**Robotic lawn mower for gardens up to 1,500 m²**

**Who and why**
- We sell garden machines through DIY chains, which reopen the price every winter. Their customers want a cut lawn without walking behind a mower.

**What it must do**
- Keep 1,500 m² cut by itself, running day and night.
- Cut at least 200 mm wide.
- Mow for 1.2 hours per charge, at an average draw of 60 W.
- Cut at any height from 20 to 60 mm, in steps, set by the owner without tools.
- Climb a 35% slope.
- Notice an obstacle on any side before it pushes with 50 N.
- Stop cutting within 2 seconds of a stop command, or of being lifted by its body. Meet EN 50636-2-107.
- Report its state and position to the owner's phone over the mobile network.
- Withstand a garden hose: electronics to IPX5.
- Let the owner change blades and battery without uncovering the electronics from above.

**Limits**
- 700 mm long, 560 mm wide, 300 mm high.
- 12.5 kg, carried in one hand.

**What it must fit**
- Our boundary wire and dock. The dock's tongue is 30 mm wide with a rounded nose and a contact on each edge, centred 153 mm above the ground. It gives up to 25.7 V and 2 A, for a 24 V class battery.

**Volume and cost**
- 20,000 a year.
- Factory cost of 240 euros at most, with room for next winter's price talks.

**Who makes it**
- A plastics moulder with hand assembly. Metal parts come from outside. There is no paint line and no equipment for welding plastic.

The designer's answer:

**What the lawn and the slope ask**

I start at the mass limit. 12.5 kg weighs 123 N. On a 35% slope 41 N of that pulls downhill, and I allow a tenth of the wheel load, 12 N, for rolling in grass. On a wheel of 102 mm radius, 53 N needs 5.4 N m, or 2.7 N m at each of two driven wheels. A 42 mm brushless motor with a 90:1 planetary reducer is rated at 3 N m, 5 at peak. At 35 rpm it gives 0.37 m/s.

With a cut of 220 mm that sweeps 0.22 × 0.37 × 3,600 = about 295 m² an hour. A pack of 21.6 V and 4 Ah holds 86 Wh, which is 1.4 hours at 60 W. After 1.2 hours, 3.3 Ah have gone, and the dock's 2 A needs at least 1.7 hours to put them back. That leaves at most 10 hours of mowing a day, or about 2,900 m² swept: each spot nearly twice, before overlap.

**Where the wheels go**

Two driven wheels at the rear steer by their difference in speed, so the nose needs castors. A single castor in the middle is cheaper, but it would flatten the grass just before the disc reaches it, and its swivel would stand in the middle of the sealed chassis. Two castors at 155 mm from the centre line roll outside the disc's 110 mm radius, and their bearings sit on outriggers outside the dry room. In a full swivel they clear the blade guard by about 23 mm.

Each drive wheel overhangs its outer 6001 bearing by 19 mm, with 13 mm between the bearings. Its static load at the mass limit is about 41 N, if two thirds of the weight rests there. A threefold jolt of 123 N puts 123 × 32 / 13 = 303 N on the outer bearing and 2.3 N m into the 12 mm shaft, about 14 MPa. A side force of 41 N at the tread raises them to about 620 N and 38 MPa, still low against 2,400 N for the bearing and some 200 MPa for the steel. The wheel nut clamps a die-cast aluminium hub, because a glass-filled nylon wheel would creep under a nut at 10 N m. The hub's hexagon, 19 mm across flats, turns the wheel.

**A disc that gives way**

A rigid bar blade puts all its rotating energy into a stone or a foot. My disc and its fittings have an inertia of about 0.0008 kg m², so at 2,500 rpm they hold 27 J. Three razor blades of 2.5 g swing on shoulder screws instead. Each brings about 0.7 J to the first blow and then folds back. A 45 W brushless motor drives the disc directly at 0.15 N m. Shorting its windings is the brake: a stop in 2 seconds needs 0.0008 × 262 / 2 = about 0.1 N m on average.

**Setting the height through a wet floor**

A motor could set the height by phone, but it adds a drive and a driver circuit, and the cost aim rules that out. A knob does it. The motor stands in a cup whose two opposite lugs ride on two helical ramps, so the cup stays level. Two ramps leave less than half a turn for each, and a knob fixed to the sleeve would crowd the steps 21 degrees apart. A 34-tooth pinion in a 68-tooth ring spreads the 40 mm over 330 degrees, 41 for each 5 mm step. The ramps lean about 20 degrees and can run back, so a leaf spring in notches holds each step. The sleeve is acetal and the pinion PA6, so the gears run dry.

A folded EPDM bellows closes the gap round the moving cup. It costs force: at the lowest setting I estimate that it holds back 4 of the 9.6 N with which the cutter sinks.

**One shell that feels bumps and lifting**

A moving front bumper is simpler, but the mower turns about its rear axle, so flanks and tail swing into things too. The whole shell therefore floats on four zinc posts, 46 mm between ball centres. They tilt 12 degrees, which gives about 9.6 mm each way, and coil springs centre them. Rubber buffers meet the chassis after 8 mm fore and aft.

Each post stands in a plunger that rises 8 mm when the shell is lifted. Its spring presses down with 2.8 N at rest and 4.9 N at the top, at 0.26 N/mm. I estimate that 9.5 N of chassis hangs on each front post. Magnets in the plungers and the bumper work Hall sensors through the wall, so no sensor cable leaves the dry room.

The console is fixed to the chassis and looks up through an opening in the shell. STOP and START are the two ends of one rocker. Two magnets under it hold two separate lines, and losing either one disables and shorts all three motors.

The ball sockets should release for cleaning, so they mustn't carry the mower. The handle is a bar on the chassis behind the rear wall. A pull of 123 N at mid-span, over 112 mm between its webs, bends it with 3.4 N m, roughly 4 MPa in its side walls hanging nose down, and 7 lifted level. PP-GF30 bears some 35 MPa even at a weld line.

**What the moulder gets**

At 20,000 a year, moulds pay for nearly every plastic piece. A metal frame would still need castor seats, board pillars and a battery cradle added to it. One PP-GF30 tub carries all of these and the handle, with two slides for the axle seats. Hood, bumper, trim, console and keys are ASA, coloured through because there is no paint line. The skirt is black PP, cheaper and lighter, and tough against knocks. Both axle units are alike. Walls have draft, and thread-forming screws go straight into cored bosses.

The lid closes on a foam ring, squeezed by 37%, with 16 screws. ASA and PP-GF30 grow differently in the sun, so the lid's screw holes are slots.

Motors, reducers, bearings, lip seals, battery, vents and radio are bought. The radio sits high under the plastic lid. Two bronze leaves take the dock's current. Their leads, the only pair that leaves the dry room, pass through a grommet. Inside, leads run along both tub walls in slotted ribs, and the cutter's leads have slack for its 40 mm.

Assembly starts with the tub and castor bearings, then cutter, axle units, strap and boards. The lid is built up separately, plugged in while held above the tub, and screwed down. Castors, wheels, disc and battery follow, and the shell snaps on last. The battery comes out below through a hatch with four screws, and each blade hangs on one screw.

**The check**

- Lawn of 1,500 m²: met in swept area; evenness to be tested.
- Cutting width: met, 220 mm.
- Running time: met with a new pack, 1.4 hours at 60 W. Below 3.3 Ah it misses 1.2 hours; at some eight charges a day that may come within a season, so cycle life must be checked and a larger pack fitted if needed. The 60 W itself is to be tested in thick grass.
- Cutting height: met with a clean cutter, 20 to 60 mm in nine positions.
- Slope: torque met for a straight climb, 2.7 against 3 N m; turning there and grip on wet grass to be tested.
- Bump under 50 N: to be tested. I estimate 5 mm of movement at 15 N.
- Cutting stop in 2 seconds, lift sensing and EN 50636-2-107: not met for a lift by the handle, which goes unnoticed, nor for roll-over, as there is no tilt sensor yet; the rest to be tested.
- Phone link: module provided, reception to be tested.
- IPX5: to be tested.
- Blades and battery: met, both from below.
- Size: met, about 625 × 500 × 257 mm.
- Mass: met, about 11 of 12.5 kg, without the second ramps, straps, tilt sensor and sprung bar.
- One-handed carrying: the handle's bar is strong enough; the rear wall at its webs is to be worked out, and its grip from below is to be tested.
- Dock and wire: contacts and coils provided; docking to be tested.
- Cost: not costed; quotes and assembly times must be added up against the 240 euros before release. The hand knob, single tub, PP skirt and like axle units serve it.

Some weak spots stay open. There is no holding brake, so a stopped mower may creep at up to about 15 mm/s on the steepest slope; the buyer has to say whether it may, or the drives need brakes. The cutter sinks only by its own weight, so packed grass could hold it high; second ramps over the cup's lugs must press it down. A wet ball socket holds about 70 N, less than the chassis weighs, so lifting by one corner can pull the shell off. The chassis could then fall on a foot, so straps that unhook for cleaning must tie it to the shell and carry it; their strength and slack have to be worked out, and they add some cost. Carrying by the handle doesn't raise the shell, so the lift sensors don't notice it. A tilt sensor would have to ignore the 19 degrees of the steepest slope, so the disc could run on under a raised tail. EN 50636-2-107 still asks for one against roll-over, so it must be added. For the handle, a sprung bar in its hollow underside must switch off and short all three motors as soon as fingers lift there, by a magnet and a Hall sensor behind the tub's rear wall; its action when caked with grass and the stop within 2 seconds have to be tested.

The model that follows still lacks the second ramps, the straps, the tilt sensor and the handle's sprung bar with its sensor, and I won't release it until they are in and proven.

design.py (build123d, millimetres) builds the pieces and their assembly, and ends with product, the parts list, where each made piece names the folder of its shop programs. Its other words: bodies: what moves as one, the first standing still; joins: how the copies of a body hold; joints: a tree, each at 0 in the pose drawn; holds_by: the pair that keeps a setting, or hand, or load; stops: copies that meet at the end of a range; loops: pins that close a linkage; couples: gears, screws, belts and cables; followers: pushed along until they touch; rolls: how it runs on the floor; springs: their two ends; cables: drawn only; order: each copy with the way it comes from, and how far; show: about six seconds of the product at work; along: threaded on before the wire is fixed; slings: cloth or cord fast to two bodies; bends: pressed aside as the other moves; yearly: how many are made in a year; spec: the ratings, loads, sizes and flows of such a product; drives: what moves each axis; unit: two parts of one bought reducer or screw. Part 1 of 4:

FILE: design.py
"""Robotic lawn mower, 1,500 m2 class. The nose points to -y, the mower's left to +x; the origin lies on the ground under the rear axle."""
import math
from functools import cache

from build123d import *


SUB = Mode.SUBTRACT
SIDES = (1, -1)
DRAFT = 1.0
TIGHT, GLUE_GAP = 0.08, 0.15  # on the diameter: interference of a press fit in a moulding, play of a glued seat
LEAD_IN = 0.5
SHUT_OFF = 5  # degrees from the pull, for a face along which a mould's halves shut on each other

# Axes
WHEEL_R, WHEEL_IN, WHEEL_OUT = 102, 174, 220  # radius over the studs; inner and outer face
CASTOR_X, CASTOR_Y, CASTOR_R, TRAIL = 155, -310, 48, 22
KNOB_Y, KNOB_TURN, HEIGHT_STEPS = -194, 330, 8  # 20 to 60 in steps of 5
CUT_HEIGHT, CUT_TRAVEL, CUT_R = 60, 40, 110
MODULE, PINION_TEETH, RING_TEETH = 1.5, 34, 68
SPINDLE_Y = KNOB_Y + MODULE * (RING_TEETH - PINION_TEETH) / 2
POST_LENGTH, POST_TILT, LIFT = 46, 12, 8  # the shell floats 10 each way and lifts 8
FRONT_POST, REAR_POST = (92, -355, 162), (135, 45, 185)  # centres of the lower balls

# Chassis levels
KEEL, FLOOR, SPLIT, DECK, HUMP = 66, 108, 144, 158, 212  # undersides of the rear and front floor; rim of the tub; tops of the lid
SKIN = 3.5  # wall of tub and lid

# Thread-forming screws 3.9 and 2.9: boss, pilot and clearance hole
BOSS, PILOT, CLEAR = 9, 3.1, 4.4
SMALL_BOSS, SMALL_PILOT, SMALL_CLEAR = 7, 2.3, 3.3
SCREW_RING, RING_DEEP, RING_WIDE = (6, 1.5), 1.15, 2.15  # the O-ring round a screw that passes the sealed wall; the groove of a 1.5 cord


# ---------------------------------------------------------------- sketches and features that many pieces use
def slope(height, angle=DRAFT):
    return abs(height) * math.tan(math.radians(angle))


def polar(radius, angle, centre=(0, 0)):
    return centre[0] + radius * math.cos(math.radians(angle)), centre[1] + radius * math.sin(math.radians(angle))


def circle_of(radius, count, start=0.0, centre=(0, 0)):
    return [polar(radius, start + k * 360 / count, centre) for k in range(count)]


def both(*places):
    """Each place on the left, then each on the right."""
    return [(side * x, *rest) for side in SIDES for x, *rest in places]


def profile(*points):
    """A half section (r, z), to revolve about z."""
    return Face(Wire.make_polygon([(r, 0, z) for r, z in points]))


def turned(*points):
    with BuildPart() as part:
        revolve(profile(*points), Axis.Z)
    return part.part


def circles_at(part, *places):
    """The round edges of a turned part at these places (r, z) of its half section."""
    return [e for e in part.edges().filter_by(GeomType.CIRCLE) if any(math.dist((e.radius, e.arc_center.Z), p) < 0.01 for p in places)]


def outline(points, radius=0.0, grow=0.0, z=0.0):
    """A flat face on an anticlockwise polygon with round corners, grown by grow."""
    points = [Vector(*p) for p in points]
    ways = [(b - a).normalized() for a, b in zip(points, points[1:] + points[:1])]
    runs = []
    for p, a, b in zip(points, ways[-1:] + ways, ways):
        p = p + Vector(a.Y + b.Y, -a.X - b.X) * (grow / (1 + a.dot(b))) + Vector(0, 0, z)
        turn = math.atan2(a.cross(b).Z, a.dot(b))
        r = radius + math.copysign(1, turn) * grow if radius else 0
        leg = r * math.tan(abs(turn) / 2)
        runs.append((p - a * leg, p + (b - a).normalized() * (r / math.cos(turn / 2) - r), p + b * leg))
    lines = [Edge.make_line(a[2], b[0]) for a, b in zip(runs, runs[1:] + runs[:1])]
    return Face(Wire([e for run, line in zip(runs, lines) for e in ([Edge.make_three_point_arc(*run)] if radius else []) + [line]]))


def symmetric(half):
    return half + [(-x, y) for x, y in half[::-1]]


def oblong(width, length, x=0.0, y=0.0):
    return [(x + a * width / 2, y + b * length / 2) for a, b in ((1, -1), (1, 1), (-1, 1), (-1, -1))]


def strip(a, b, width, past=0.0):
    a, b = Vector(*a), Vector(*b)
    way = (b - a).normalized()
    side = Vector(way.Y, -way.X) * (width / 2)
    return [tuple(p)[:2] for p in (a + side, b + way * past + side, b + way * past - side, a - side)]


def block(points, radius, root, tip, grow=0.0, draft=DRAFT):
    """A drafted prism that has its outline at the height root and narrows toward the height tip."""
    return Solid.make_loft([outline(points, radius, g, z).outer_wire() for g, z in ((grow, root), (grow - slope(tip - root, draft), tip))], ruled=True)


def peg(place, root, tip, d, draft=DRAFT):
    """A drafted boss or core pin, d across at its tip."""
    plane = Plane((*place[:2], root), z_dir=(0, 0, tip - root))
    return Solid.make_cone(d / 2 + slope(tip - root, draft), d / 2, abs(tip - root), plane) if draft else Solid.make_cylinder(d / 2, abs(tip - root), plane)


def pin(place, root, tip, d):
    return peg(place, root, tip, d, 0)


def pilot(place, mouth, floor, d=PILOT):
    """The cored hole for a thread-forming screw, d across where the screw grips."""
    return peg(place, mouth, floor, d + 0.1 - 2 * slope(floor - mouth, 0.6), 0.6)


def rib(a, b, root, tip, thick=2.4):
    return block(strip(a, b, thick), 0, root, tip, draft=0.6)


def ring_groove(place, face, floor, bore=SCREW_RING[0]):
    """The groove for an O-ring, which is stretched a little onto its inner wall and so stays in place."""
    return pin(place, face, floor, bore + 0.1 + 2 * RING_WIDE) - pin(place, face, floor, bore + 0.1)


def hexagon(flats):
    return circle_of(flats / math.sqrt(3), 6)


def with_flats(d, flats, z=0.0):
    """A round section with two flats, flats apart along x."""
    x, y = flats / 2, math.sqrt(d * d - flats * flats) / 2
    edges = [e for s in SIDES for e in (Edge.make_line((s * x, -s * y, z), (s * x, s * y, z)), Edge.make_three_point_arc((s * x, s * y, z), (0, s * d / 2, z), (-s * x, s * y, z)))]
    return Face(Wire(edges))


def bent_strip(legs, bends, thick, radius):
    """The side view (x, z) of a strip that starts along +x with its underside on z = 0; a positive bend goes up."""
    under, over, at, heading = [], [], Vector(0, 0, 0), 0.0

    def up(angle):
        return Vector(-math.sin(angle), 0, math.cos(angle))
    for leg, bend in zip(legs, [*bends, 0]):
        end = at + Vector(math.cos(heading), 0, math.sin(heading)) * leg
        under.append(Edge.make_line(at, end))
        over.append(Edge.make_line(at + up(heading) * thick, end + up(heading) * thick))
        at = end
        if bend:
            reach, turn = radius + thick if bend > 0 else -radius, math.radians(bend)
            centre = at + up(heading) * reach
            for side, r in ((under, reach), (over, reach - thick)):
                side.append(Edge.make_three_point_arc(*[centre - up(heading + turn * f) * r for f in (0, 0.5, 1)]))
            at, heading = under[-1] @ 1, heading + turn
    return Face(Wire([*under, Edge.make_line(at, over[-1] @ 1), *over, Edge.make_line(over[0] @ 0, under[0] @ 0)]))


# ---------------------------------------------------------------- the skin
# The hull's lines, each the control points (x, y, z) of the left half from nose to tail, and the size of the blend along it.
# The two edges of the chamfer have two points more: they climb the side panel's slanted front edge, and turn at a crisp corner into its top border.
CORNER = 6
HULL = [
    (0, [(35, -443, 40), (110, -433, 40), (170, -413, 40), (211, -398, 40), (233, -367, 40), (237, -330, 40), (237, -290, 40), (237, -235, 40), (238, -160, 40), (238, -85, 40), (235, -35, 40), (226, 40, 40), (204, 112, 40), (177, 163, 40), (115, 179, 40), (35, 185, 40)]),  # foot
    (0, [(35, -442, 102), (110, -432, 102), (169, -412, 101), (210, -397, 99), (231, -363, 103), (234, -328, 138), (234, -312, 158), (234, -304, 159), (234, -286, 160), (233, -235, 164), (233, -160, 170), (231, -85, 176), (225, -35, 178), (215, 40, 165), (202, 112, 84), (175, 162, 82), (114, 178, 82), (35, 184, 82)]),  # chamfer, outer edge
    (0, [(35, -438, 107), (109, -428, 107), (167, -408, 106), (205, -393, 104), (221, -363, 109), (223, -336, 147), (224, -322, 166), (225, -315, 167), (225, -298, 169), (225, -235, 174), (225, -160, 180), (223, -85, 186), (219, -35, 188), (210, 40, 180), (191, 108, 125), (164, 148, 122), (108, 163, 122), (35, 169, 122)]),  # chamfer, inner edge
    (6, [(35, -427, 154), (107, -417, 155), (162, -400, 156), (199, -386, 158), (219, -363, 163), (224, -329, 171), (224, -303, 175), (224, -235, 180), (224, -160, 186), (222, -85, 192), (218, -35, 194), (208, 40, 190), (188, 108, 158), (166, 160, 150), (110, 175, 149), (35, 181, 148)]),  # seam
    (6, [(35, -426, 174), (106, -416, 175), (161, -399, 176), (197, -385, 178), (217, -362, 179), (222, -329, 182), (222, -300, 185), (222, -235, 190), (222, -160, 196), (220, -85, 202), (215, -35, 205), (203, 40, 202), (180, 106, 180), (160, 152, 174), (106, 167, 173), (35, 173, 172)]),  # hood's rim
    (5, [(35, -420, 182), (104, -410, 183), (157, -394, 184), (192, -380, 186), (211, -358, 187), (216, -322, 190), (214, -272, 195), (176, -200, 227), (168, -160, 233), (162, -85, 238), (156, -35, 239), (146, 40, 237), (146, 104, 209), (136, 143, 195), (98, 157, 194), (33, 163, 193)]),  # scoop, outer edge
    (12, [(35, -409, 193), (101, -400, 194), (152, -384, 195), (184, -371, 196), (202, -351, 198), (208, -320, 200), (209, -282, 204), (173, -209, 235), (163, -162, 239), (157, -85, 242), (151, -35, 242), (140, 40, 241), (130, 102, 223), (119, 137, 212), (90, 148, 211), (31, 153, 211)]),  # scoop, inner edge
    (20, [(33, -386, 211), (94, -377, 212), (139, -362, 213), (166, -349, 215), (181, -332, 217), (187, -306, 219), (187, -273, 224), (164, -218, 238), (155, -163, 242), (149, -85, 245), (143, -35, 245), (131, 40, 244), (116, 98, 233), (104, 130, 227), (78, 140, 227), (29, 144, 227)]),  # shoulder
    (2, [(30, -346, 233), (83, -338, 233), (117, -326, 234), (137, -313, 235), (147, -298, 236), (149, -280, 238), (149, -258, 240), (146, -220, 242), (138, -165, 245), (135, -85, 247), (127, -35, 247), (114, 40, 246), (104, 94, 241), (93, 124, 238), (70, 133, 238), (27, 136, 238)]),  # foot of the frame
    (3, [(28, -334, 241), (79, -327, 241), (110, -316, 242), (128, -305, 243), (137, -292, 244), (139, -275, 245), (139, -255, 247), (135, -218, 250), (126, -165, 254), (124, -80, 256), (102, -40, 257), (99, 40, 255), (93, 91, 252), (82, 115, 251), (61, 122, 252), (25, 125, 253)]),  # crest, outer edge
    (3, [(25, -268, 249), (60, -267, 249), (82, -263, 250), (98, -259, 250), (108, -251, 251), (112, -241, 251), (114, -230, 251), (116, -205, 253), (116, -162, 255), (115, -82, 256), (93, -42, 257), (89, 40, 256), (84, 89, 254), (75, 108, 253), (57, 114, 253), (24, 116, 254)]),  # crest, inner edge
    (3, [(23, -253, 242), (52, -252, 242), (70, -250, 242), (81, -247, 242), (87, -241, 242), (89, -233, 242), (90, -224, 242), (92, -200, 241), (97, -158, 240), (98, -88, 240), (70, -48, 243), (67, 40, 243), (64, 85, 243), (59, 102, 243), (48, 107, 243), (22, 109, 243)]),  # lip of the opening
    (0, [(23, -252, 226), (52, -251, 226), (70, -249, 226), (80, -246, 226), (86, -240, 226), (88, -233, 226), (89, -224, 226), (91, -200, 226), (96, -158, 226), (97, -88, 226), (69, -48, 226), (66, 40, 226), (63, 85, 226), (58, 101, 226), (48, 106, 226), (22, 108, 226)]),
]
# The left flank: the ledge that grows out of the hull's corner, frames the sunken side panel below and behind, and sweeps up into the wheel arch.
FLANK = [
    (0, [(219, -378, 35), (240, -356, 35), (245, -270, 35), (249, -160, 35), (250, -106, 35), (250, -92, 35), (250, -80, 35), (250, -48, 35), (250, 0, 35), (250, 50, 35), (250, 86, 35), (250, 104, 35), (250, 175, 35)]),  # foot
    (4, [(218, -378, 81), (239, -356, 82), (244, -270, 86), (248, -160, 90), (249, -106, 94), (248, -92, 126), (247, -83, 166), (247, -48, 193), (247, 0, 199), (247, 50, 186), (247, 87, 156), (248, 104, 110), (249, 175, 70)]),  # edge of the flat face
    (0, [(217, -378, 90), (238, -356, 91), (243, -270, 95), (247, -160, 102), (248, -116, 103), (245, -104, 134), (240, -96, 177), (235, -58, 214), (231, 0, 229), (230, 63, 216), (232, 111, 178), (234, 128, 115), (235, 175, 78)]),  # arch crease
    (0, [(214, -378, 93), (235, -356, 94), (240, -270, 98), (244, -160, 104), (243, -119, 105), (239, -110, 136), (234, -101, 180), (231, -59, 216), (227, 0, 231), (226, 64, 219), (228, 114, 180), (230, 131, 116), (231, 175, 79)]),  # foot of the arch
    (0, [(211, -378, 96), (232, -356, 97), (237, -270, 101), (241, -160, 106), (241, -123, 107), (238, -115, 138), (232, -105, 182), (227, -60, 218), (223, 0, 233), (222, 65, 221), (224, 116, 182), (226, 134, 117), (227, 175, 80)]),  # the panel's rear border
    (20, [(201, -378, 105), (222, -356, 106), (227, -270, 110), (231, -160, 113), (230, -131, 113), (226, -123, 143), (218, -109, 189), (207, -62, 224), (197, 0, 246), (191, 74, 239), (194, 136, 198), (198, 154, 120), (198, 175, 84)]),
    (20, [(187, -378, 109), (205, -356, 111), (214, -270, 116), (216, -160, 121), (216, -136, 121), (208, -125, 149), (194, -104, 196), (174, -58, 232), (160, 4, 251), (154, 82, 247), (158, 149, 206), (162, 164, 124), (162, 175, 88)]),  # crown
    (0, [(100, -378, 109), (100, -356, 111), (100, -270, 116), (100, -160, 121), (100, -136, 121), (100, -125, 149), (100, -102, 196), (100, -56, 226), (100, 4, 240), (100, 84, 238), (100, 148, 203), (100, 162, 124), (100, 175, 88)]),
    (0, [(100, -378, 35), (100, -356, 35), (100, -270, 35), (100, -160, 35), (100, -136, 35), (100, -125, 35), (100, -102, 35), (100, -56, 35), (100, 4, 35), (100, 84, 35), (100, 148, 35), (100, 162, 35), (100, 175, 35)]),
]
# The tail's upright lines, from its left cheek to the middle: under the waist its centre section steps out.
TAIL = [
    (0, [(199, 95, 40), (199, 95, 80), (199, 95, 96), (196, 95, 120), (194, 95, 132), (192, 95, 143), (190, 95, 154), (187, 95, 168), (176, 95, 225)]),
    (4, [(178, 152, 40), (178, 152, 80), (178, 152, 96), (177, 145, 120), (177, 141, 132), (175, 152, 143), (173, 159, 154), (170, 148, 168), (160, 118, 225)]),  # crease of the cheek
    (0, [(136, 159, 40), (136, 159, 79), (136, 159, 94), (136, 152, 118), (136, 148, 130), (136, 161, 141), (136, 169, 152), (136, 159, 167), (130, 129, 225)]),  # root of the step
    (0, [(127, 173, 40), (127, 173, 78), (127, 173, 91), (127, 162, 116), (127, 154, 129), (127, 163, 140), (127, 171, 151), (127, 161, 166), (120, 133, 225)]),  # edge of the centre section
    (40, [(60, 181, 40), (60, 181, 74), (60, 181, 86), (60, 172, 112), (60, 167, 125), (60, 177, 137), (60, 184, 149), (60, 175, 164), (60, 150, 225)]),
    (0, [(0, 181, 40), (0, 181, 74), (0, 181, 86), (0, 172, 112), (0, 167, 125), (0, 177, 137), (0, 184, 149), (0, 175, 164), (0, 150, 225)]),
]


def spline(points):
    spans = len(points) - 3
    return Edge.make_bspline(points, [0] * 3 + list(range(spans + 1)) + [spans] * 3, 3)


def set_in(lines, depth):
    """The same lines moved into the body by depth, mitred where two bands meet; the first and last keep their height."""
    moved = []
    for j, line in enumerate(lines):
        row = []
        for i, p in enumerate(line):
            along = line[min(i + 1, len(line) - 1)] - line[max(i - 1, 0)]
            normals = [along.cross(lines[k + 1][i] - lines[k][i]).normalized() for k in (j - 1, j) if 0 <= k < len(lines) - 1]
            move = (normals[0] + normals[-1]) * (depth / (1 + normals[0].dot(normals[-1])))
            row.append(p - Vector(move.X, move.Y, move.Z if len(normals) == 2 else 0))
        moved.append(row)
    return moved


def bands(lines, blends, finish, runs=(slice(None),)):
    """Faces from line to line, with a blend at each inner line. finish completes a line's control points; runs: its smooth stretches."""
    def wire(row):
        return Wire([spline(finish(row)[run]) for run in runs])
    faces, last = [], wire(lines[0])
    for before, line, after, size in zip(lines, lines[1:], lines[2:], blends[1:]):
        legs = [min(size, 0.42 * (a - p).length, 0.42 * (b - p).length) for a, p, b in zip(before, line, after)]
        start, end = ([p + (q - p).normalized() * leg for p, q, leg in zip(line, other, legs)] for other in (before, after))
        first, following = wire(start if size else line), wire(end if size else line)
        faces += Shell.make_loft([last, first], ruled=True).faces()
        if size:
            faces += Shell.make_loft([first, wire([(a + p * 2 + b) / 4 for a, p, b in zip(start, line, end)]), following]).faces()
        last = following
    return faces + Shell.make_loft([last, wire(lines[-1])], ruled=True).faces()


def closed(faces, *planes):
    """The solid inside the faces and a flat cap in each plane (axis, place)."""
    edges = Shell(faces).edges()
    caps = [Face(Wire([e for e in edges if all(abs(tuple(e @ t)[axis] - at) < 1e-4 for t in (0, 0.3, 0.7, 1))])) for axis, at in planes]
    return Solid(Shell(faces + caps))


def cornered(row):
    """A smooth line of the hull with a control point on it at the corner, and one to each side."""
    if len(row) > len(HULL[0][1]):
        return row
    a, p, b = (Vector(q) for q in row[CORNER - 2:CORNER + 1])
    return [*row[:CORNER - 1], (a + p * 2) / 3, (a + p * 4 + b) / 6, (p * 2 + b) / 3, *row[CORNER:]]


def ring_body(table, depth=0.0, past=0.0, **more):
    """A body that is symmetric about x = 0, from rings of control points; depth sets it in, past lowers its first ring."""
    lines = set_in([[Vector(p) for p in row] for _, row in table], depth)
    lines[0] = [p - Vector(0, 0, past) for p in lines[0]]
    half = bands(lines, [size for size, _ in table], lambda row: [Vector(0, row[0].Y, row[0].Z), *row, Vector(0, row[-1].Y, row[-1].Z)], **more)
    return closed(half + [f.mirror(Plane.YZ) for f in half], (2, lines[0][0].Z), (2, lines[-1][0].Z))


@cache
def hull(depth=0.0):
    table = HULL[:-1] + [(0, [(x, y, z - depth) for x, y, z in HULL[-1][1]])]
    return ring_body([(size, cornered(row)) for size, row in table], depth, depth, runs=(slice(CORNER + 2), slice(CORNER + 1, None)))


@cache
def flank(depth=0.0):
    lines = set_in([[Vector(p) for p in row] for _, row in FLANK], depth)
    ends = FLANK[0][1][0][1] + depth, FLANK[0][1][-1][1] - depth
    for k in (0, -1):
        lines[k] = [p - Vector(0, 0, depth) for p in lines[k]]
    faces = bands(lines + lines[:1], [size for size, _ in FLANK] + [0], lambda row: [Vector(row[0].X, ends[0], row[0].Z), *row[1:-1], Vector(row[-1].X, ends[1], row[-1].Z)])
    return closed(faces, (1, ends[0]), (1, ends[1]))


@cache
def tail(depth=0.0):
    lines = set_in([[Vector(p) for p in row] for _, row in TAIL], -depth)
    (_, front, low), high = TAIL[0][1][0], TAIL[0][1][-1][2]
    lines[0], lines[-1] = [Vector(p.X, front - depth, p.Z) for p in lines[0]], [Vector(0, p.Y, p.Z) for p in lines[-2]]
    half = bands(lines, [size for size, _ in TAIL], lambda row: [Vector(row[0].X, row[0].Y, low - depth), *row[1:-1], Vector(row[-1].X, row[-1].Y, high + depth)])
    sides = [f.mirror(Plane.YZ) for f in half]
    edge = Shell(half).edges().sort_by(lambda e: e.bounding_box().max.Y)[0]
    return closed(half + sides + Shell.make_loft([Wire([edge]), Wire([edge.mirror(Plane.YZ)])], ruled=True).faces(), (2, low - depth), (2, high + depth))


@cache
def skin(depth=0.0):
    return hull(depth).fuse(flank(depth), flank(depth).mirror(Plane.YZ))


# ---------------------------------------------------------------- how the skin is divided
WALL, GAP, SEAM_GAP = 3.5, 0.3, 1.4  # each piece stands GAP back from a seam; the hood has a shadow gap under it
SEAM_NOSE, SEAM_SLOPE = (-422, 162), 0.079  # the hood's lower edge, (y, z), rises toward the tail
HEM = [(-480, 52), (-13, 52), (107, 169), (142, 185), (220, 217)]  # (y, z): the skirt's lower edge, on to the deck's
HEM_ROUND = 60
BUMPER_EDGE = [(-480, 109.3), (-376, 110.8), (-317, 180)]
BUMPER_ROUND = 40
TAIL_EDGE, TAIL_CORNER = [(210, 70.5), (125, 71.7), (124, 120), (100, 205), (210, 205)], 9
# Seams in plan, (x, y), each a list of smooth runs from nose to tail.
ARCH_SEAM = [[(0, -470), (262, -470)], [(262, -470), (262, -112)], [(262, -112), (226, -112)], [(226, -112), (223, -97), (216, -80), (211, -52), (203, 0), (186, 45), (164, 82), (138, 108), (100, 122)], [(100, 122), (0, 122)]]
TONGUE = [[(0, -377), (25, -376), (50, -373)], [(50, -373), (57, -371), (62, -366)], [(62, -366), (68, -357), (73, -345)]]
TRIM_SIDE = [(73, -345), (108, -333), (137, -317), (151, -293), (154, -250), (154, -191)]
FRAME_SEAM = [*TONGUE, TRIM_SIDE, [(154, -191), (143, -166)],
              [(143, -166), (141, -100), (135, -38), (123, 30), (112, 85), (114, 112), (135, 130), (176, 143)], [(176, 143), (200, 200)], [(200, 200), (0, 200)]]
TRIM_SEAM = [[(0, -470), (200, -470)], [(200, -470), (200, -262)], [(200, -262), (153, -240)], [(153, -240), (113, -169)], [(113, -169), (80, -134)], [(80, -134), (0, -134)]]
COVER_SEAM = [[(0, -337), (43, -333), (88, -323), (122, -307), (137, -284), (140, -256)], [(140, -256), (107, -200)], [(107, -200), (70, -180)], [(70, -180), (0, -180)]]
OPENING = [[(0, -262), (80, -262)], [(80, -262), (104, -240)], [(104, -240), (108, -70)], [(108, -70), (76, 108)], [(76, 108), (60, 116)], [(60, 116), (0, 116)]]
LIP_FOOT, FRAME_END = 233, 161.4  # the frame's rear edge ends in a narrow flat for the gate


def seam_z(y):
    return SEAM_NOSE[1] + SEAM_SLOPE * (y - SEAM_NOSE[0])


def plan_line(runs, grow, z):
    """An outline that is symmetric about x = 0, grown by grow."""
    points = [Vector(p) for p in [runs[0][0]] + [p for run in runs for p in run[1:]]]
    sides = [Vector((b - a).Y, -(b - a).X).normalized() for a, b in zip(points, points[1:])]
    sides = [Vector(-sides[0].X, sides[0].Y), *sides, Vector(-sides[-1].X, sides[-1].Y)]
    points = [p + (a + b) * (grow / (1 + a.dot(b))) for p, a, b in zip(points, sides, sides[1:])]
    edges, k = [], 0
    for run in runs:
        left = points[k:k + len(run)]
        right = [Vector(-p.X, p.Y) for p in left[::-1]]
        for part in [right[:-1] + left[1:]] if run[0][0] == 0 else [left[:-1] + right[1:]] if run[-1][0] == 0 else [left, right]:
            edges.append(Edge.make_spline(part) if len(part) > 2 else Edge.make_line(*part))
        k += len(run) - 1
    return Wire(edges).moved(Pos(0, 0, z))


def plan(runs, grow=0.0, low=0.0, high=300.0):
    """An upright prism on such an outline."""
    return Solid.extrude(Face(plan_line(runs, grow, low)), (0, 0, high - low))


def across(points, rounds=(), shift=(0, 0), half=300):
    """A prism along x on a side profile (y, z); rounds: (corner, radius)."""
    face = Face(Wire.make_polygon([(-half, y + shift[0], z + shift[1]) for y, z in points]))
    for corner, radius in rounds:
        face = face.fillet_2d(radius, [face.vertices().sort_by_distance((-half, *points[corner]))[0]])
    return Solid.extrude(face, (2 * half, 0, 0))


def under_hem(rise=0.0):
    return across(HEM + [(HEM[-1][0], 0), (HEM[0][0], 0)], [(1, HEM_ROUND)], (0, rise))


def over_seam(rise=0.0):
    return across([(y, seam_z(y)) for y in (-490, 230)] + [(230, 310), (-490, 310)], shift=(0, rise), half=310)


def bumper_zone(grow=0.0):
    return across(BUMPER_EDGE + [(BUMPER_EDGE[0][0], BUMPER_EDGE[-1][1])], [(1, BUMPER_ROUND)], (grow, -grow))


def tail_zone():
    return across(TAIL_EDGE, [(1, TAIL_CORNER), (2, 120)]) & under_hem(-2 * GAP)


@cache
def shell_wall():
    """The whole shell as one wall, before it is divided."""
    return skin().cut(under_hem(), plan(OPENING, low=210, high=LIP_FOOT)) - skin(WALL)


# ---------------------------------------------------------------- the shell's pieces
# Each shell screw goes up through an ear of one piece into a boss of its neighbour: (boss x, y, top of the ear, root of the ear x, y)
EAR, EAR_WIDTH = 3, 14
SKIRT_EARS = [(207, y, seam_z(y - EAR_WIDTH / 2) - SEAM_GAP - 0.1, 240, y) for y in (-300, -215, -135)]
ARCH_EARS = [(165, 39, 227, 188, 48)]
BUMPER_EARS = [(114, -398, 160, 114, -428), (168, -374, 162, 168, -410)]
TAIL_EARS, TAIL_SIDE_EARS = [(70, 139, 189, 70, 184), (104, 131, 187, 104, 180)], [(156, 122, 176, 156, 168)]  # to the top frame, and to the skirt's arches
NOSE_EARS = [(44, -410, 114, 44, -438), (130, -399, 114, 130, -424)]  # the bumper's foot is screwed from above onto a shelf in the skirt's nose
SHELF_TOP, SHELF = 109.4, [[(0, -417), (60, -413), (110, -404), (160, -392), (205, -380)], [(205, -380), (240, -380)], [(240, -380), (240, -300)], [(240, -300), (0, -300)]]  # its inner edge
FRAME_EARS = [(119, -120, 236, 145.5, -119), (97, -6, 236, 132, 1), (89, 72, 234, 117.5, 77)]
TRIM_EARS = [(121, -205, 233, 158, -209), (35, -355, 210, 37, -377.5)]
COVER_EARS = [(124, -268, 229, 156.8, -270), (103, -303, 225, 119.5, -332.5)]
SOCKET_D, SOCKET_HIGH, SOCKET_CENTRE, SOCKET_GRIP = 15, 11, 6.5, 10  # the ball socket; its centre below its closed end; the depth of its seat
SLOT_TOP, SLOT_FOOT, SLOT_Z, SLOT_ROUND, SLOT_BACK = 73, 56, 124, 16, -416  # the charging slot's half widths, floor, corners and rear edge
SLOT_FLARE = 0.23
BADGE_AT, BADGE_R, BADGE_EDGE = (0, -283), 28, [(-274, 247.3), (-250, 250.4)]  # the round rim on the cover, and its top (y, z)
GROOVES, GROOVE_HIGH, GROOVE_DEEP = [(139, 83, 205), (121, 76, 192)], 2, 0.8  # on the bumper: z, from x, to x
TRIM_STEP = [[(0, -352), (40, -350), TRIM_SIDE[0]], TRIM_SIDE, [TRIM_SIDE[-1], (0, TRIM_SIDE[-1][1])]]  # the red U stands on a step above its tongue and the hood
STEP_LAND, STEP_LOW, STEP_LEAN = [(-370, 234), (-170, 243)], 222, 7  # the step's flat top (y, z), and the foot and lean of its riser
TAIL_RIBS, TAIL_RIB = (92, 100, 108), (212, 3.4, 2.4)  # across the tail's centre section: z; length, width and height
GATE_RELIEF = (10, 7, 0.8)  # a hollow under a neighbour's gate
SENSOR_MAGNET = (15, 3)
BUMP_AT = (78, -400, 122)  # two stalks in the bumper hold magnets before the front board's collision sensors
BUFFER, BUFFER_SEAT = (12, 8), 1.5  # rubber buffers on stalks meet the tub after 8 and take a blow in 4 more; the magnets stay 5 clear
NOSE_BUFFER, TAIL_BUFFER = (99, -397, 122), (117, 122, 112)  # the stalks' tips


def mirrored(ears):
    return [(side * x, y, z, side * u, v) for side in SIDES for x, y, z, u, v in ears]


def into_wall(*solids):
    """The solids, cut off in the middle of the shell's wall."""
    return Compound(list(solids)).intersect(skin(WALL / 2)).solids()


def bosses(ears):
    return [peg(ear, 262, ear[2], BOSS - 0.6, 0.7) for ear in mirrored(ears)]


def pilots(ears):
    """Each boss is cored up to the wall."""
    ceilings = [max(p.Z for p, _ in skin(WALL).find_intersection_points(Axis(ear[:3], (0, 0, 1)))) for ear in ears]
    return [pilot((side * x, y), z, max(ceiling, z + 11.5)) for side in SIDES for (x, y, z, _, _), ceiling in zip(ears, ceilings)]


def ear_outline(ear):
    return strip(ear[3:], ear[:2], EAR_WIDTH, EAR_WIDTH / 2)


def over_ears(ears):
    """The room over each ear, which widens upward."""
    return [block(ear_outline(ear), 2, ear[2], 290, 0, -SHUT_OFF) for ear in mirrored(ears)]


def hung_ears(ears, neighbour):
    """Ears that hang on a short leg from a piece's edge and reach under its neighbour."""
    plates = [block(ear_outline(ear), 2, ear[2], ear[2] - EAR, draft=0) for ear in mirrored(ears)]
    legs = Compound(over_ears(ears)) - neighbour
    return plates + into_wall(*legs.solids())


def ear_holes(ears):
    return [pin(ear, ear[2] - EAR, ear[2], CLEAR) for ear in mirrored(ears)]


def flat_ears(ears):
    return into_wall(*[block(ear_outline(ear), 0, ear[2], ear[2] - EAR, draft=0) for ear in mirrored(ears)])


def pulled_ears(ears, body, gusset=0):
    """Ears for a piece that is pulled along y: they taper toward the tip, and may have two gussets under them."""
    def section(x, y, z, grow, low):
        half, inner = EAR_WIDTH / 2 + grow, EAR_WIDTH / 2 - 2.1 - grow
        side = [(inner, -EAR - grow), (inner, -EAR - low), (half, -EAR - low), (half, grow)] if gusset else [(half, -EAR - grow), (half, grow)]
        return Wire.make_polygon([(x + u, y, z + v) for u, v in symmetric(side)])
    solids = []
    for x, y, z, _, root in mirrored(ears):
        tip = y + math.copysign(EAR_WIDTH / 2, y - root)
        solids.append(Solid.make_loft([section(x, root, z, slope(y - root, 0.55), gusset), section(x, tip, z, -slope(EAR_WIDTH / 2, 0.55), 1)], ruled=True))
    return (Compound(solids) & body(WALL / 2)).solids()


def ear_pins(ears, up=1, down=1):
    """The screw holes of pulled ears."""
    return [pin(ear, ear[2] - EAR - down, ear[2] + up, CLEAR) for ear in mirrored(ears)]


def stalk_planes(tip):
    """At the tips of a left and a right stalk, z toward the shell's wall."""
    return [Plane(p, x_dir=(1, 0, 0), z_dir=(0, math.copysign(1, p[1]), 0)) for p in both(tip)]


def stalks(tip, body, d, deep):
    """Two tubes from the shell's wall, and what is cut from them: a seat in each tip, and a core behind it."""
    planes = stalk_planes(tip)
    tubes = [(plane * peg((0, 0), 60, 0, d + 3.6, 0.7)) & body(WALL / 2) for plane in planes]
    return tubes, [s for plane in planes for s in (plane * pin((0, 0), 0, deep, d + GLUE_GAP), (plane * peg((0, 0), deep, 60, d - 4, 0.7)) & body(WALL + 0.3))]


def nose_shelf(top=SHELF_TOP):
    """The shelf that stiffens the skirt's nose, before it is cut off in the wall."""
    tabs = [block(strip(ear[3:], ear[:2], EAR_WIDTH, EAR_WIDTH / 2), 4, SHELF_TOP - EAR, top, draft=0) for ear in mirrored(NOSE_EARS)]
    return (block(oblong(440, 70, 0, -416), 0, SHELF_TOP - EAR, top, draft=0) - plan(SHELF)).fuse(*tabs)


def nose_pilots():
    return [pilot(ear, ear[2] - EAR, ear[2] - EAR - 11.5) for ear in mirrored(NOSE_EARS)]


def gate_relief(y, face):
    return block(oblong(*GATE_RELIEF[:2], 0, y), 1.5, face + 1, face - GATE_RELIEF[2], draft=10)


def bumper_gate_relief():
    return gate_relief(-432.5, SHELF_TOP)


def hood_zone(grow):
    return plan(ARCH_SEAM, grow)


def frame_zone(grow):
    return plan(FRAME_SEAM, grow, 170)


def make_skirt():
    with BuildPart() as skirt:
        add(shell_wall())
        add(hood_zone(GAP) & over_seam(-SEAM_GAP), mode=SUB)
        add([bumper_zone(GAP), frame_zone(GAP)], mode=SUB)
        add(flat_ears(SKIRT_EARS) + hung_ears(ARCH_EARS, hood_zone(GAP)))
        add(into_wall(nose_shelf(), *bosses(TAIL_SIDE_EARS)))
        add([peg(ear, SHELF_TOP - 1, tip, BOSS - 0.6) for ear in mirrored(NOSE_EARS) for tip in (ear[2] - EAR, ear[2] - EAR - 14)])
        add(ear_holes(SKIRT_EARS + ARCH_EARS) + pilots(TAIL_SIDE_EARS) + nose_pilots() + [bumper_gate_relief()], mode=SUB)
    return skirt.part


def funnel(grow, back):
    """The charging slot, which narrows toward the inside to lead the dock's tongue."""
    section = [(SLOT_FOOT, SLOT_Z), (SLOT_TOP + 12, SLOT_Z + 70), (-SLOT_TOP - 12, SLOT_Z + 70), (-SLOT_FOOT, SLOT_Z)]
    return Solid.make_loft([Plane.XZ.offset(-y) * outline(section, SLOT_ROUND, grow + (SLOT_BACK - y) * SLOT_FLARE).outer_wire() for y in (-470, back)], ruled=True)


def make_bumper():
    with BuildPart() as bumper:
        add((hull() & bumper_zone()) - hull(WALL))
        grooves = [Solid.make_box(x1 - x0, 90, GROOVE_HIGH, Plane((min(side * x0, side * x1), -450, z - GROOVE_HIGH / 2))) for z, x0, x1 in GROOVES for side in SIDES]
        add(Compound(grooves) - hull(GROOVE_DEEP), mode=SUB)
        add(into_wall(funnel(3, SLOT_BACK)))
        add(funnel(0, SLOT_BACK + 5), mode=SUB)
        add(over_seam(-SEAM_GAP), mode=SUB)
        add(pulled_ears(BUMPER_EARS + NOSE_EARS, hull))
        add(ear_pins(BUMPER_EARS + NOSE_EARS), mode=SUB)
        for tubes, seats in (stalks(BUMP_AT, hull, *SENSOR_MAGNET), stalks(NOSE_BUFFER, hull, BUFFER[0], BUFFER_SEAT)):
            add(tubes)
            add(seats, mode=SUB)
    return bumper.part


def make_tail_panel():
    tubes, seats = stalks(TAIL_BUFFER, tail, BUFFER[0], BUFFER_SEAT)
    length, width, high = TAIL_RIB
    ribs = Compound([Plane.XZ.offset(-155) * block(oblong(length, width + 1.2, 0, z), 2, 0, -30, draft=2) for z in TAIL_RIBS])
    with BuildPart() as panel:
        add(tail() & tail_zone())
        add(ribs & tail(-high))
        add(tail(WALL), mode=SUB)
        add([*tubes, *pulled_ears(TAIL_EARS + TAIL_SIDE_EARS, tail, 24)])
        add([*seats, *ear_pins(TAIL_EARS + TAIL_SIDE_EARS)], mode=SUB)
    return panel.part


def make_hood():
    seats = [(x, y, z + POST_LENGTH + SOCKET_CENTRE) for x, y, z in both(FRONT_POST, REAR_POST)]
    with BuildPart() as hood:
        add(shell_wall() & (hood_zone(-GAP) & over_seam()))
        add(frame_zone(GAP), mode=SUB)
        tubes = [peg(seat, 262, seat[2] - SOCKET_GRIP, SOCKET_D + 4.6, 0.7) for seat in seats]
        add(into_wall(*bosses(SKIRT_EARS + ARCH_EARS + BUMPER_EARS), *tubes) + hung_ears(FRAME_EARS + TRIM_EARS + COVER_EARS, frame_zone(GAP)))
        cores = (Compound([peg(seat, seat[2], 262, SOCKET_D - 4.4, 0.7) for seat in seats[::2]]) & hull(WALL + 0.3)).solids()
        arch_core = peg(seats[1], seats[1][2], 262, SOCKET_D - 4.4, 0.7) & flank(WALL + 0.3)
        add([*cores, arch_core, arch_core.mirror(Plane.YZ)] + [peg(seat, seat[2] - SOCKET_GRIP, seat[2], SOCKET_D - 0.2, 0.7) for seat in seats], mode=SUB)
        add(pilots(SKIRT_EARS + ARCH_EARS + BUMPER_EARS) + ear_holes(FRAME_EARS + TRIM_EARS + COVER_EARS), mode=SUB)
    return hood.part


def make_top_frame():
    with BuildPart() as frame:
        add(shell_wall() & (frame_zone(-GAP) - plan(TRIM_SEAM, GAP)))
        split(bisect_by=Plane.XZ.offset(-FRAME_END), keep=Keep.TOP)
        add(into_wall(*bosses(FRAME_EARS + TAIL_EARS)))
        add(pilots(FRAME_EARS + TAIL_EARS), mode=SUB)
    return frame.part


def trim_step():
    high = STEP_LAND[1][1]
    riser = Solid.make_loft([plan_line(TRIM_STEP, -slope(z - STEP_LOW, STEP_LEAN), z) for z in (STEP_LOW, high)], ruled=True)
    return riser.cut(across(STEP_LAND + [(y, 260) for y, _ in STEP_LAND[::-1]]), plan(OPENING, 12)) - skin(WALL / 2)


def make_front_trim():
    with BuildPart() as trim:
        add([shell_wall(), trim_step()])
        add((frame_zone(-GAP) & plan(TRIM_SEAM, -GAP)) - plan(COVER_SEAM, GAP), mode=Mode.INTERSECT)
        add(into_wall(*bosses(TRIM_EARS)))
        add(pilots(TRIM_EARS), mode=SUB)
    return trim.part


def make_trim_cover():
    with BuildPart() as cover:
        add(shell_wall() & plan(COVER_SEAM, -GAP, 170))
        add(into_wall(*bosses(COVER_EARS)))
        rim = peg(BADGE_AT, 238, 252, 2 * BADGE_R, 3) - peg(BADGE_AT, 253, 237, 2 * BADGE_R - 10, 3)
        add((rim & across(BADGE_EDGE + [(y, 230) for y, _ in BADGE_EDGE[::-1]], half=40)) - skin(WALL / 2))
        add(pilots(COVER_EARS), mode=SUB)
    return cover.part


# ---------------------------------------------------------------- the sealed chassis
TUB, TUB_ROUND, TUB_DRAFT = symmetric([(122, -383), (122, -258), (150, -225), (150, 108)]), 22, 1.5
STEP_Y, RIM_OUT, RIM_HIGH = -46, 6.6, 5.5  # where the floor drops to the keel; the rim that carries the seal
GROOVE_IN, GROOVE_OUT, GROOVE_Z, SEAL_WIDE, SEAL_HIGH = -0.3, 4.3, SPLIT - 2.5, 4, 4
CARRIER_SCREW, LUG_WIDE = (35, -395), 12
LID_LUGS = [(*CARRIER_SCREW, CARRIER_SCREW[0], -388), (134, -354, 127, -354), (134, -274, 127, -274), (162, -200, 155, -200), (162, -130, 155, -130), (162, -58, 155, -58), (162, 58, 155, 58), (95, 120, 95, 113)]  # screw, and its root on the rim
# The carrying handle: a bar on two webs behind the tub, which the hand reaches from below, inside the tail's centre section
HANDLE, HANDLE_Y, HANDLE_LOW, HANDLE_WAIST, HANDLE_TOP, HANDLE_WEB = (124, 22), 152, KEEL + 1, 82, 86, 4.6
INNER_ROUND, SMALL_ROUND = 1.8, 1.3  # where walls meet floor and roof: in tub and lid, and in the thinner mouldings
PAD_X, PAD_D, PAD_BORE, PAD_SCREWS = 159.8, 70, 61, circle_of(42, 4, 45)  # the seat of an axle housing
TOWER_LOW, TOWER_TOP = 120, 147  # a castor's two 608 bearings lie between these
SEAT_608, SEAT_6001 = (22 - TIGHT) / 2, (28 - TIGHT) / 2
CUTTER_HOLE, GUIDE_SCREWS = 72.4, circle_of(63.5, 6)
BATTERY, BATTERY_Y = (72, 116, 40), 22
BAY, HATCH_SCREWS = oblong(BATTERY[0] + 1, BATTERY[1] + 1, 0, BATTERY_Y), both((47, BATTERY_Y - 45), (47, BATTERY_Y + 45))  # the pack is changed from below
CABLE_X, CABLE_Z, CABLE_RIBS = 136, 135, (-160, -80)  # slotted ribs lead the cables along both walls
STRAP_SCREW, STRAP_FOOT = (48, 48), 92
MAIN_BOARD, MAIN_AT, MAIN_HOLES = (220, 72), (0, 61, 120), both((104, -30), (104, 30), (62, -30), (30, 30))
FRONT_BOARD, FRONT_AT, FRONT_HOLES = (208, 40), (0, -354, 116), both((58, 0))
KEY_BOARD, KEY_AT, KEY_HOLES = (60, 98), (0, 5, 204.4), both((24, -19), (24, 43))
RADIO, RADIO_AT, RADIO_HOLES = (28, 64), (54, 10, 194), [(0, -27), (0, 27)]
BOARD, BOARD_ROUND = 1.6, 3
ISOLATOR_AT, ISOLATOR_HOLE = (76, 64), 22
VENT_AT, VENT_HOLE, GROMMET_AT, GROMMET_HOLE = (-112, -120), 12, (0, -345), 8
DOCK_LEAD, DOCK_LEAD_X = 2, 1.4  # the two charging leads, side by side in the grommet
LID_PLAY, LID_DRIFT = 1.2, 0.007  # the lid's lip stands so far inside the tub's wall; its screw holes are slots that grow with their distance from the knob's gears
# Each post stands in a lift plunger in a well of the lid; heights from its lower ball's centre
WELL_R, WELL_MOUTH, WELL_FLOOR, WELL_BASE, CAP_SCREW_R = 13.7, -4, -38, 3, 23.5
WELL_HOLE, WELL_VENT = 8, (14, 0.3)  # a well breathes into the dry room through a membrane on its floor, so that its plunger rises freely
POSTS, CAP_TURNS = both(FRONT_POST) + both(REAR_POST), (25, -25, 90, 90)
LIFT_BOARD, LIFT_Z, LIFT_HOLES = (12, 56), 140, circle_of(CAP_SCREW_R, 2, 90)  # under each rear well
HUMP_PLAN = oblong(168, 348, 0, -72)
SHAFT_LOW, SHAFT_TOP, SHAFT_R = 186, 221, 7  # the knob shaft's bearing in the lid; its radius at the O-ring
DETENT_R, DETENT_ARM, DETENT_Z = 18.5, 36, 188
RING_LOW, RING_TOP = 175, 183
DIAL_SCREWS, TAIL_SCREWS, TAIL_LUG = both((17, KNOB_Y)), both((46, 76)), 3  # under the knob, and through two lugs beside the stop key
# STOP and START are the two ends of one rocker, which a leaf snaps over a ridge on the lid
ROCKER_PIVOT, ROCKER_TURN, TRUNNION, TRUNNION_END, SADDLE_X = (0, 52, 236), 16, 6, 42, 41
NOSE_R, NOSE_ARM, RIDGE_R = 4, 18, 1.2  # the leaf's round nose, how far its centre lies from the pivot, and the ridge's crest
NOSE_AFT, NOSE_UNDER = polar(NOSE_ARM, 90 - ROCKER_TURN / 2)
RIDGE_Z = ROCKER_PIVOT[2] - NOSE_UNDER - math.sqrt((NOSE_R + RIDGE_R) ** 2 - NOSE_AFT ** 2)
LAMP_Y, LAMP_D, LAMP_WINDOW = -34, 4, (64, 14, 1)
LAMPS = [(x, LAMP_Y) for x in (-24, -8, 8, 24)]
# A post's lower ball lies in a pocket under two cross pins; z = 0 at its centre
BALL_R, POST_FOOT, BALL_PIN, BALL_PINS = 4.5, 7, (2, 16), both((4.6, 0, 3.1))


def shifted(places, by):
    return [(x + by[0], y + by[1]) for x, y in places]


def side_plane(side, x):
    """The plane of a drive axle at x, its z pointing outward."""
    return Plane((side * x, 0, WHEEL_R), x_dir=(0, side, 0), z_dir=(side, 0, 0))


def ball_seat(bottom):
    """The spigot for a centring spring; and what is cut away: the ball's pocket, and a core from the height bottom that follows it."""
    r = BALL_R + 0.1
    mouth = Solid.revolve(profile((0, 0), (r, 0), (r + 0.1, 4.6), (r + 1, POST_FOOT + 1.5), (0, POST_FOOT + 1.5)), 360, Axis.Z)
    core = Solid.revolve(profile((0, bottom), (6.8 + slope(bottom + 5, 0.6), bottom), (6.8, -5), (5.2, -5), (2.5, -7.3), (0, -7.3)), 360, Axis.Z)
    return peg((0, 0), POST_FOOT, POST_FOOT + 1.5, 14.8), [mouth, Solid.make_sphere(r, angle2=0), core]


def ball_pin_holes():
    return [Solid.make_cylinder(BALL_PIN[0] / 2, 24, Plane((x, y - 12, z), z_dir=(0, 1, 0))) for x, y, z in BALL_PINS]


def tub_body(depth=0.0):
    step = across([(-400, FLOOR + depth), (STEP_Y + depth, FLOOR + depth), (STEP_Y + 2 + depth, KEEL - 9), (-400, KEEL - 9)], [(1, 5 + depth)])
    return block(TUB, TUB_ROUND, SPLIT, KEEL + depth, -depth, TUB_DRAFT) - step


def rounded_room(room, mouth, radius=INNER_ROUND):
    """A room with its level outer edges rounded but those of its mouth."""
    return room.fillet(radius, [e for e in room.edges() if e.bounding_box().size.Z < 0.01 and abs(e.center().Z - mouth) > 0.01 and not e.is_interior])

def over_handle():
    """The room over the handle, whose front is the slope of its webs."""
    front, back, half = HANDLE_Y - HANDLE[1] / 2, HANDLE_Y + HANDLE[1] / 2, HANDLE[0] / 2
    sections = [([(half + 4, front - 1), (half + 4, back + 4)], HANDLE_WAIST), ([(half + 10, TUB[3][1] + RIM_OUT + 1), (half + 10, back + 10)], SPLIT)]
    return Solid.make_loft([outline(symmetric(side), z=z).outer_wire() for side, z in sections], ruled=True)


def handle():
    bar = oblong(*HANDLE, 0, HANDLE_Y)
    webs = [rib((x, TUB[3][1] - SKIN), (x, HANDLE_Y - HANDLE[1] / 2 + 2), SPLIT, HANDLE_LOW, HANDLE_WEB) - over_handle() for x, in both((HANDLE[0] / 2 - 6,))]
    return block(bar, 6, HANDLE_WAIST, HANDLE_LOW).fuse(block(bar, 6, HANDLE_WAIST, HANDLE_TOP, draft=35), *webs) - block(bar, 6, HANDLE_LOW, HANDLE_TOP - SKIN, 0.3 - SKIN)


def lugs(root, tip):
    return [block(strip((side * u, v), (side * x, y), LUG_WIDE, LUG_WIDE / 2), 4, root, tip) for side in SIDES for x, y, u, v in LID_LUGS]


def make_tub():
    inside, rim = KEEL + SKIN, SPLIT - RIM_HIGH
    pillars, screws = shifted(MAIN_HOLES, MAIN_AT), both(*LID_LUGS)
    towers = both((CASTOR_X, CASTOR_Y))
    with BuildPart() as tub:
        add([tub_body(), block(TUB, TUB_ROUND, SPLIT, rim, RIM_OUT)])
        add(lugs(SPLIT, SPLIT - SKIN) + [peg(p, SPLIT - 1, SPLIT - 13, BOSS - 0.6) for p in screws])
        # outriggers for the castors
        for side, tower in zip(SIDES, towers):
            add([peg(tower, SPLIT, TOWER_LOW, 28), peg(tower, SPLIT, TOWER_TOP, 27.8), block(strip((side * 127, CASTOR_Y), tower, 24), 0, SPLIT, SPLIT - SKIN)])
            add([rib((side * 120.5, CASTOR_Y + y), (side * CASTOR_X, CASTOR_Y + y), SPLIT - 1, TOWER_LOW + 1, 3.2) for y in (-8, 8)])
        for side in SIDES:
            add([side_plane(side, PAD_X) * peg(place, -13.5, 0, d) for place, d in [((0, 0), PAD_D)] + [(p, BOSS) for p in PAD_SCREWS]])
        add(handle())
        add(rounded_room(tub_body(SKIN), SPLIT), mode=SUB)
        add(block(TUB, TUB_ROUND, SPLIT, GROOVE_Z, GROOVE_OUT) - block(TUB, TUB_ROUND, GROOVE_Z, SPLIT, GROOVE_IN), mode=SUB)
        # pillars and bosses for boards and battery, the battery's cradle, and the floor's ribs
        add([peg(p, inside - 1, MAIN_AT[2], 7.6, 0.7) for p in pillars] + [peg(p, inside - 1, STRAP_FOOT, BOSS) for p in both(STRAP_SCREW)])
        add([peg(p, FLOOR + 1, tip, SMALL_BOSS) for p in shifted(FRONT_HOLES, FRONT_AT) for tip in (FRONT_AT[2], FLOOR - 4)])
        add([block(BAY, 3, inside - 1, inside + 12, 2.8)] + [peg(p, inside - 1, KEEL + 15, BOSS) for p in HATCH_SCREWS])
        add([block(BAY, 3, inside + 12, KEEL, 0.3)] + [pilot(p, KEEL, KEEL + 12.5) for p in HATCH_SCREWS], mode=SUB)
        for side, y in [(side, y) for side in SIDES for y in CABLE_RIBS]:
            add(rib((side * (CABLE_X - 9), y), (side * 147.5, y), FLOOR + 1, CABLE_Z + 5.5, 2.8) - block(oblong(5.8, 8, side * CABLE_X, y), 0, CABLE_Z + 6, CABLE_Z - 3))
        add([rib(polar(73, a, (0, SPINDLE_Y)), polar(r, a, (0, SPINDLE_Y)), FLOOR + 1, FLOOR + 15) for a, r in ((0, 147.5), (180, 147.5), (35, 180), (145, 180), (250, 165), (290, 165), (340, 152), (200, 152))])
        add([peg(p, KEEL, MAIN_AT[2] - 12, 4.2, 0.7) for p in pillars] + [peg(p, KEEL, STRAP_FOOT - 14, 5) for p in both(STRAP_SCREW)], mode=SUB)
        add([pilot(p, z, z - 9.5, SMALL_PILOT) for places, z in ((pillars, MAIN_AT[2]), (shifted(FRONT_HOLES, FRONT_AT), FRONT_AT[2])) for p in places], mode=SUB)
        add([pilot(p, SPLIT, SPLIT - 11) for p in screws] + [pilot(p, STRAP_FOOT, STRAP_FOOT - 11.5) for p in both(STRAP_SCREW)], mode=SUB)
        add([peg((0, SPINDLE_Y), FLOOR + SKIN, FLOOR, CUTTER_HOLE), peg(ISOLATOR_AT, inside, KEEL, ISOLATOR_HOLE + 0.2)], mode=SUB)
        add([pin(p, FLOOR, FLOOR + SKIN, CLEAR) for p in shifted(GUIDE_SCREWS, (0, SPINDLE_Y))], mode=SUB)
        seats = profile((0, TOWER_LOW), (SEAT_608 + LEAD_IN, TOWER_LOW), (SEAT_608, TOWER_LOW + LEAD_IN), (SEAT_608, TOWER_LOW + 7), (9.9, TOWER_LOW + 7),
                        (10.1, TOWER_TOP - 7), (SEAT_608, TOWER_TOP - 7), (SEAT_608, TOWER_TOP - LEAD_IN), (SEAT_608 + LEAD_IN, TOWER_TOP), (0, TOWER_TOP))
        add([Pos(*tower) * Solid.revolve(seats, 360, Axis.Z) for tower in towers], mode=SUB)
        for side in SIDES:
            add([side_plane(side, PAD_X) * s for s in [peg((0, 0), 0, -18, PAD_BORE - 0.4, 0.7)] + [pilot(p, 0, -10.5) for p in PAD_SCREWS]], mode=SUB)
    return tub.part


def make_lid_seal():
    middle = (GROOVE_IN + GROOVE_OUT) / 2
    with BuildPart() as seal:
        extrude(outline(TUB, TUB_ROUND, middle + SEAL_WIDE / 2), SEAL_HIGH, (0, 0, 1))
        extrude(outline(TUB, TUB_ROUND, middle - SEAL_WIDE / 2), SEAL_HIGH, (0, 0, 1), mode=SUB)
    return seal.part


def cap_screws():
    return [(*p, post[2] + WELL_MOUTH) for post, turn in zip(POSTS, CAP_TURNS) for p in circle_of(CAP_SCREW_R, 2, turn, post)]


def lid_slots():
    return [block(oblong(CLEAR + 0.8, CLEAR + LID_DRIFT * abs(y - KNOB_Y), x, y), CLEAR / 2 - 0.1, SPLIT, SPLIT + SKIN, draft=0) for x, y, _, _ in both(*LID_LUGS)]


def make_lid():
    wall, roof, knob = -SKIN - 0.3, HUMP - SKIN, (0, KNOB_Y)
    detent, (_, pivot_y, pivot_z) = (DETENT_ARM, KNOB_Y + DETENT_R), ROCKER_PIVOT
    front_caps, rear_caps, tower = cap_screws()[:4], cap_screws()[4:], REAR_POST[2] + WELL_MOUTH
    with BuildPart() as lid:
        add([block(TUB, TUB_ROUND, SPLIT, SPLIT + SKIN, RIM_OUT), *lugs(SPLIT, SPLIT + SKIN), block(TUB, TUB_ROUND, SPLIT, SPLIT - 3, -SKIN - LID_PLAY, 15)])
        add([block(TUB, TUB_ROUND, SPLIT, DECK, wall, 2), block(HUMP_PLAN, 24, DECK, HUMP, 0, 2)])
        fillet([edge for z in (SPLIT + SKIN, DECK) for face in lid.faces().filter_by(Plane.XY).filter_by_position(Axis.Z, z - 0.01, z + 0.01) for edge in face.inner_wires()[0].edges()], INNER_ROUND)
        add([peg(p, SPLIT + 1, tower, 2 * WELL_R + 6.8, 0.6) for p in POSTS[2:]] + [peg(p, DECK - 1, tower, SMALL_BOSS) for p in rear_caps] + [rib(a[:2], b[:2], DECK - 1, tower - 1) for a, b in zip(rear_caps[::2], rear_caps[1::2])])
        add([peg(knob, HUMP, SHAFT_TOP, 21)] + [peg(p, HUMP, HUMP + 5, SMALL_BOSS) for p in shifted(KEY_HOLES, KEY_AT)])
        # the saddles under the rocker's trunnions, and the ridge for its leaf
        add([block(oblong(4, TRUNNION - 0.2, side * SADDLE_X, pivot_y), 0, HUMP, pivot_z - TRUNNION / 2 - 0.15, draft=0.6) for side in SIDES])
        add(across([(pivot_y + side * (RIDGE_R / math.cos(math.radians(20)) + (RIDGE_Z - HUMP) * math.tan(math.radians(20))), HUMP) for side in (-1, 1)] + [(pivot_y, RIDGE_Z + RIDGE_R / math.sin(math.radians(20)))], [(2, RIDGE_R)], half=8))
        add([rounded_room(block(TUB, TUB_ROUND, SPLIT - 3, DECK - SKIN, wall - SKIN + 0.2, 2), SPLIT - 3), rounded_room(block(HUMP_PLAN, 24, DECK - SKIN, roof, -SKIN, 2), DECK - SKIN)], mode=SUB)
        # wells for the lift plungers, the knob shaft's bearing, the ribs that keep the cam sleeve down, and the bosses
        add([peg(p, DECK - 1, p[2] + WELL_FLOOR - WELL_BASE, 2 * WELL_R + 5, 0.6) for p in POSTS] + [peg(p, DECK - 1, DECK - 11, SMALL_BOSS) for p in front_caps] + [peg(p, DECK - 1, LIFT_Z + BOARD, SMALL_BOSS) for p in rear_caps])
        add([peg(knob, roof + 1, SHAFT_LOW, 20.4, 0.7), peg(detent, roof + 1, DETENT_Z, SMALL_BOSS)] + [peg(p, roof + 1, HUMP - 14, BOSS) for p in DIAL_SCREWS + TAIL_SCREWS])
        add([rib(polar(50, a, (0, SPINDLE_Y)), polar(59, a, (0, SPINDLE_Y)), roof + 1, RING_TOP + 0.6, 3) for a in (20, 160, 230, 310)])
        add([peg(p, roof + 1, KEY_AT[2] + BOARD, SMALL_BOSS) for p in shifted(KEY_HOLES, KEY_AT)] + [peg(p, roof + 1, RADIO_AT[2] + BOARD, SMALL_BOSS) for p in shifted(RADIO_HOLES, RADIO_AT)])
        add([rib((-side * 80.5, y), (-side * 144, y), DECK - 1, SPLIT + 1) for side in SIDES for y in (-200, -160, -80, -20)] + [rib((x, -244), (x, -377), DECK - 1, SPLIT + 1) for x in (-30, 30)])
        add([peg(p, p[2] + WELL_MOUTH, p[2] + WELL_FLOOR, 2 * WELL_R, 0.6) for p in POSTS] + [pin(p, p[2] + WELL_FLOOR - WELL_BASE, p[2] + WELL_FLOOR, WELL_HOLE) for p in POSTS], mode=SUB)
        add([peg(knob, SHAFT_LOW, SHAFT_TOP, 2 * SHAFT_R + 0.3, 0.55), pin(knob, SHAFT_TOP - 2.6, SHAFT_TOP, 2 * SHAFT_R + 3.3)], mode=SUB)
        add(lid_slots() + [pin(p, roof, HUMP, LAMP_D) for p in LAMPS] + [gate_relief(CONSOLE[0][1][0][1] + 1, HUMP)], mode=SUB)
        add([pin(VENT_AT, DECK - SKIN, DECK, VENT_HOLE + 0.2), pin(GROMMET_AT, DECK - SKIN, DECK, GROMMET_HOLE)], mode=SUB)
        add([pilot(p, HUMP, HUMP - 11.5) for p in DIAL_SCREWS + TAIL_SCREWS] + [pilot(p, DECK, DECK - 8.5, SMALL_PILOT) for p in front_caps], mode=SUB)
        add([pilot(p, mouth, floor, SMALL_PILOT) for p in rear_caps for mouth, floor in ((tower, DECK + 1), (LIFT_Z + BOARD, DECK - SKIN))], mode=SUB)
        add([pilot(p, KEY_AT[2] + BOARD, HUMP + 3, SMALL_PILOT) for p in shifted(KEY_HOLES, KEY_AT)] + [pilot(p, RADIO_AT[2] + BOARD, roof, SMALL_PILOT) for p in shifted(RADIO_HOLES, RADIO_AT)] + [pilot(detent, DETENT_Z, roof, SMALL_PILOT)], mode=SUB)
    return lid.part


STRAP_WIDE, PAD_SIZE, PAD_FREE, PAD_SET = 40, (60, 34), 3, 2  # the foam pad is squeezed by a third
BATTERY_TOP, STRAP_LENGTH = KEEL + SKIN + BATTERY[2], 2 * STRAP_SCREW[0] + 14


def strap_bridge():
    return block(oblong(BATTERY[0] + 9.4, STRAP_WIDE), 2, STRAP_FOOT, BATTERY_TOP + PAD_SET + 3, draft=3)


def make_battery_strap():
    with BuildPart() as strap:
        add([strap_bridge(), block(oblong(STRAP_LENGTH, 18), 4, STRAP_FOOT, STRAP_FOOT + 3)])
        add(block(oblong(BATTERY[0] + 3.4, STRAP_WIDE + 10), 0, STRAP_FOOT, BATTERY_TOP + PAD_SET, draft=3), mode=SUB)
        add([pin(p, STRAP_FOOT, STRAP_FOOT + 3, CLEAR) for p in both((STRAP_SCREW[0], 0))], mode=SUB)
    return strap.part


def make_battery_pad():
    with BuildPart() as pad:
        extrude(outline(oblong(*PAD_SIZE), 4), PAD_FREE, (0, 0, 1))
    return pad.part


HATCH_WIDE, HATCH_LOW, HATCH_SEAL_WIDE = 107, KEEL - PAD_SET - 3, 5.5  # the seal is of the same foam as the pad


def make_battery_hatch():
    top = KEEL - PAD_SET
    with BuildPart() as hatch:
        add([block(oblong(HATCH_WIDE, BATTERY[1] + 14, 0, BATTERY_Y), 8, HATCH_LOW, top), block(BAY, 3, top, KEEL + SKIN, -0.4)])
        add([peg(p, top, KEEL, BOSS - 1) for p in HATCH_SCREWS])  # the screws draw these against the keel
        add([block(BAY, 4, HATCH_LOW, KEEL + SKIN - 3, -3.4)] + [pin(p, HATCH_LOW, KEEL, CLEAR) for p in HATCH_SCREWS], mode=SUB)
    return hatch.part
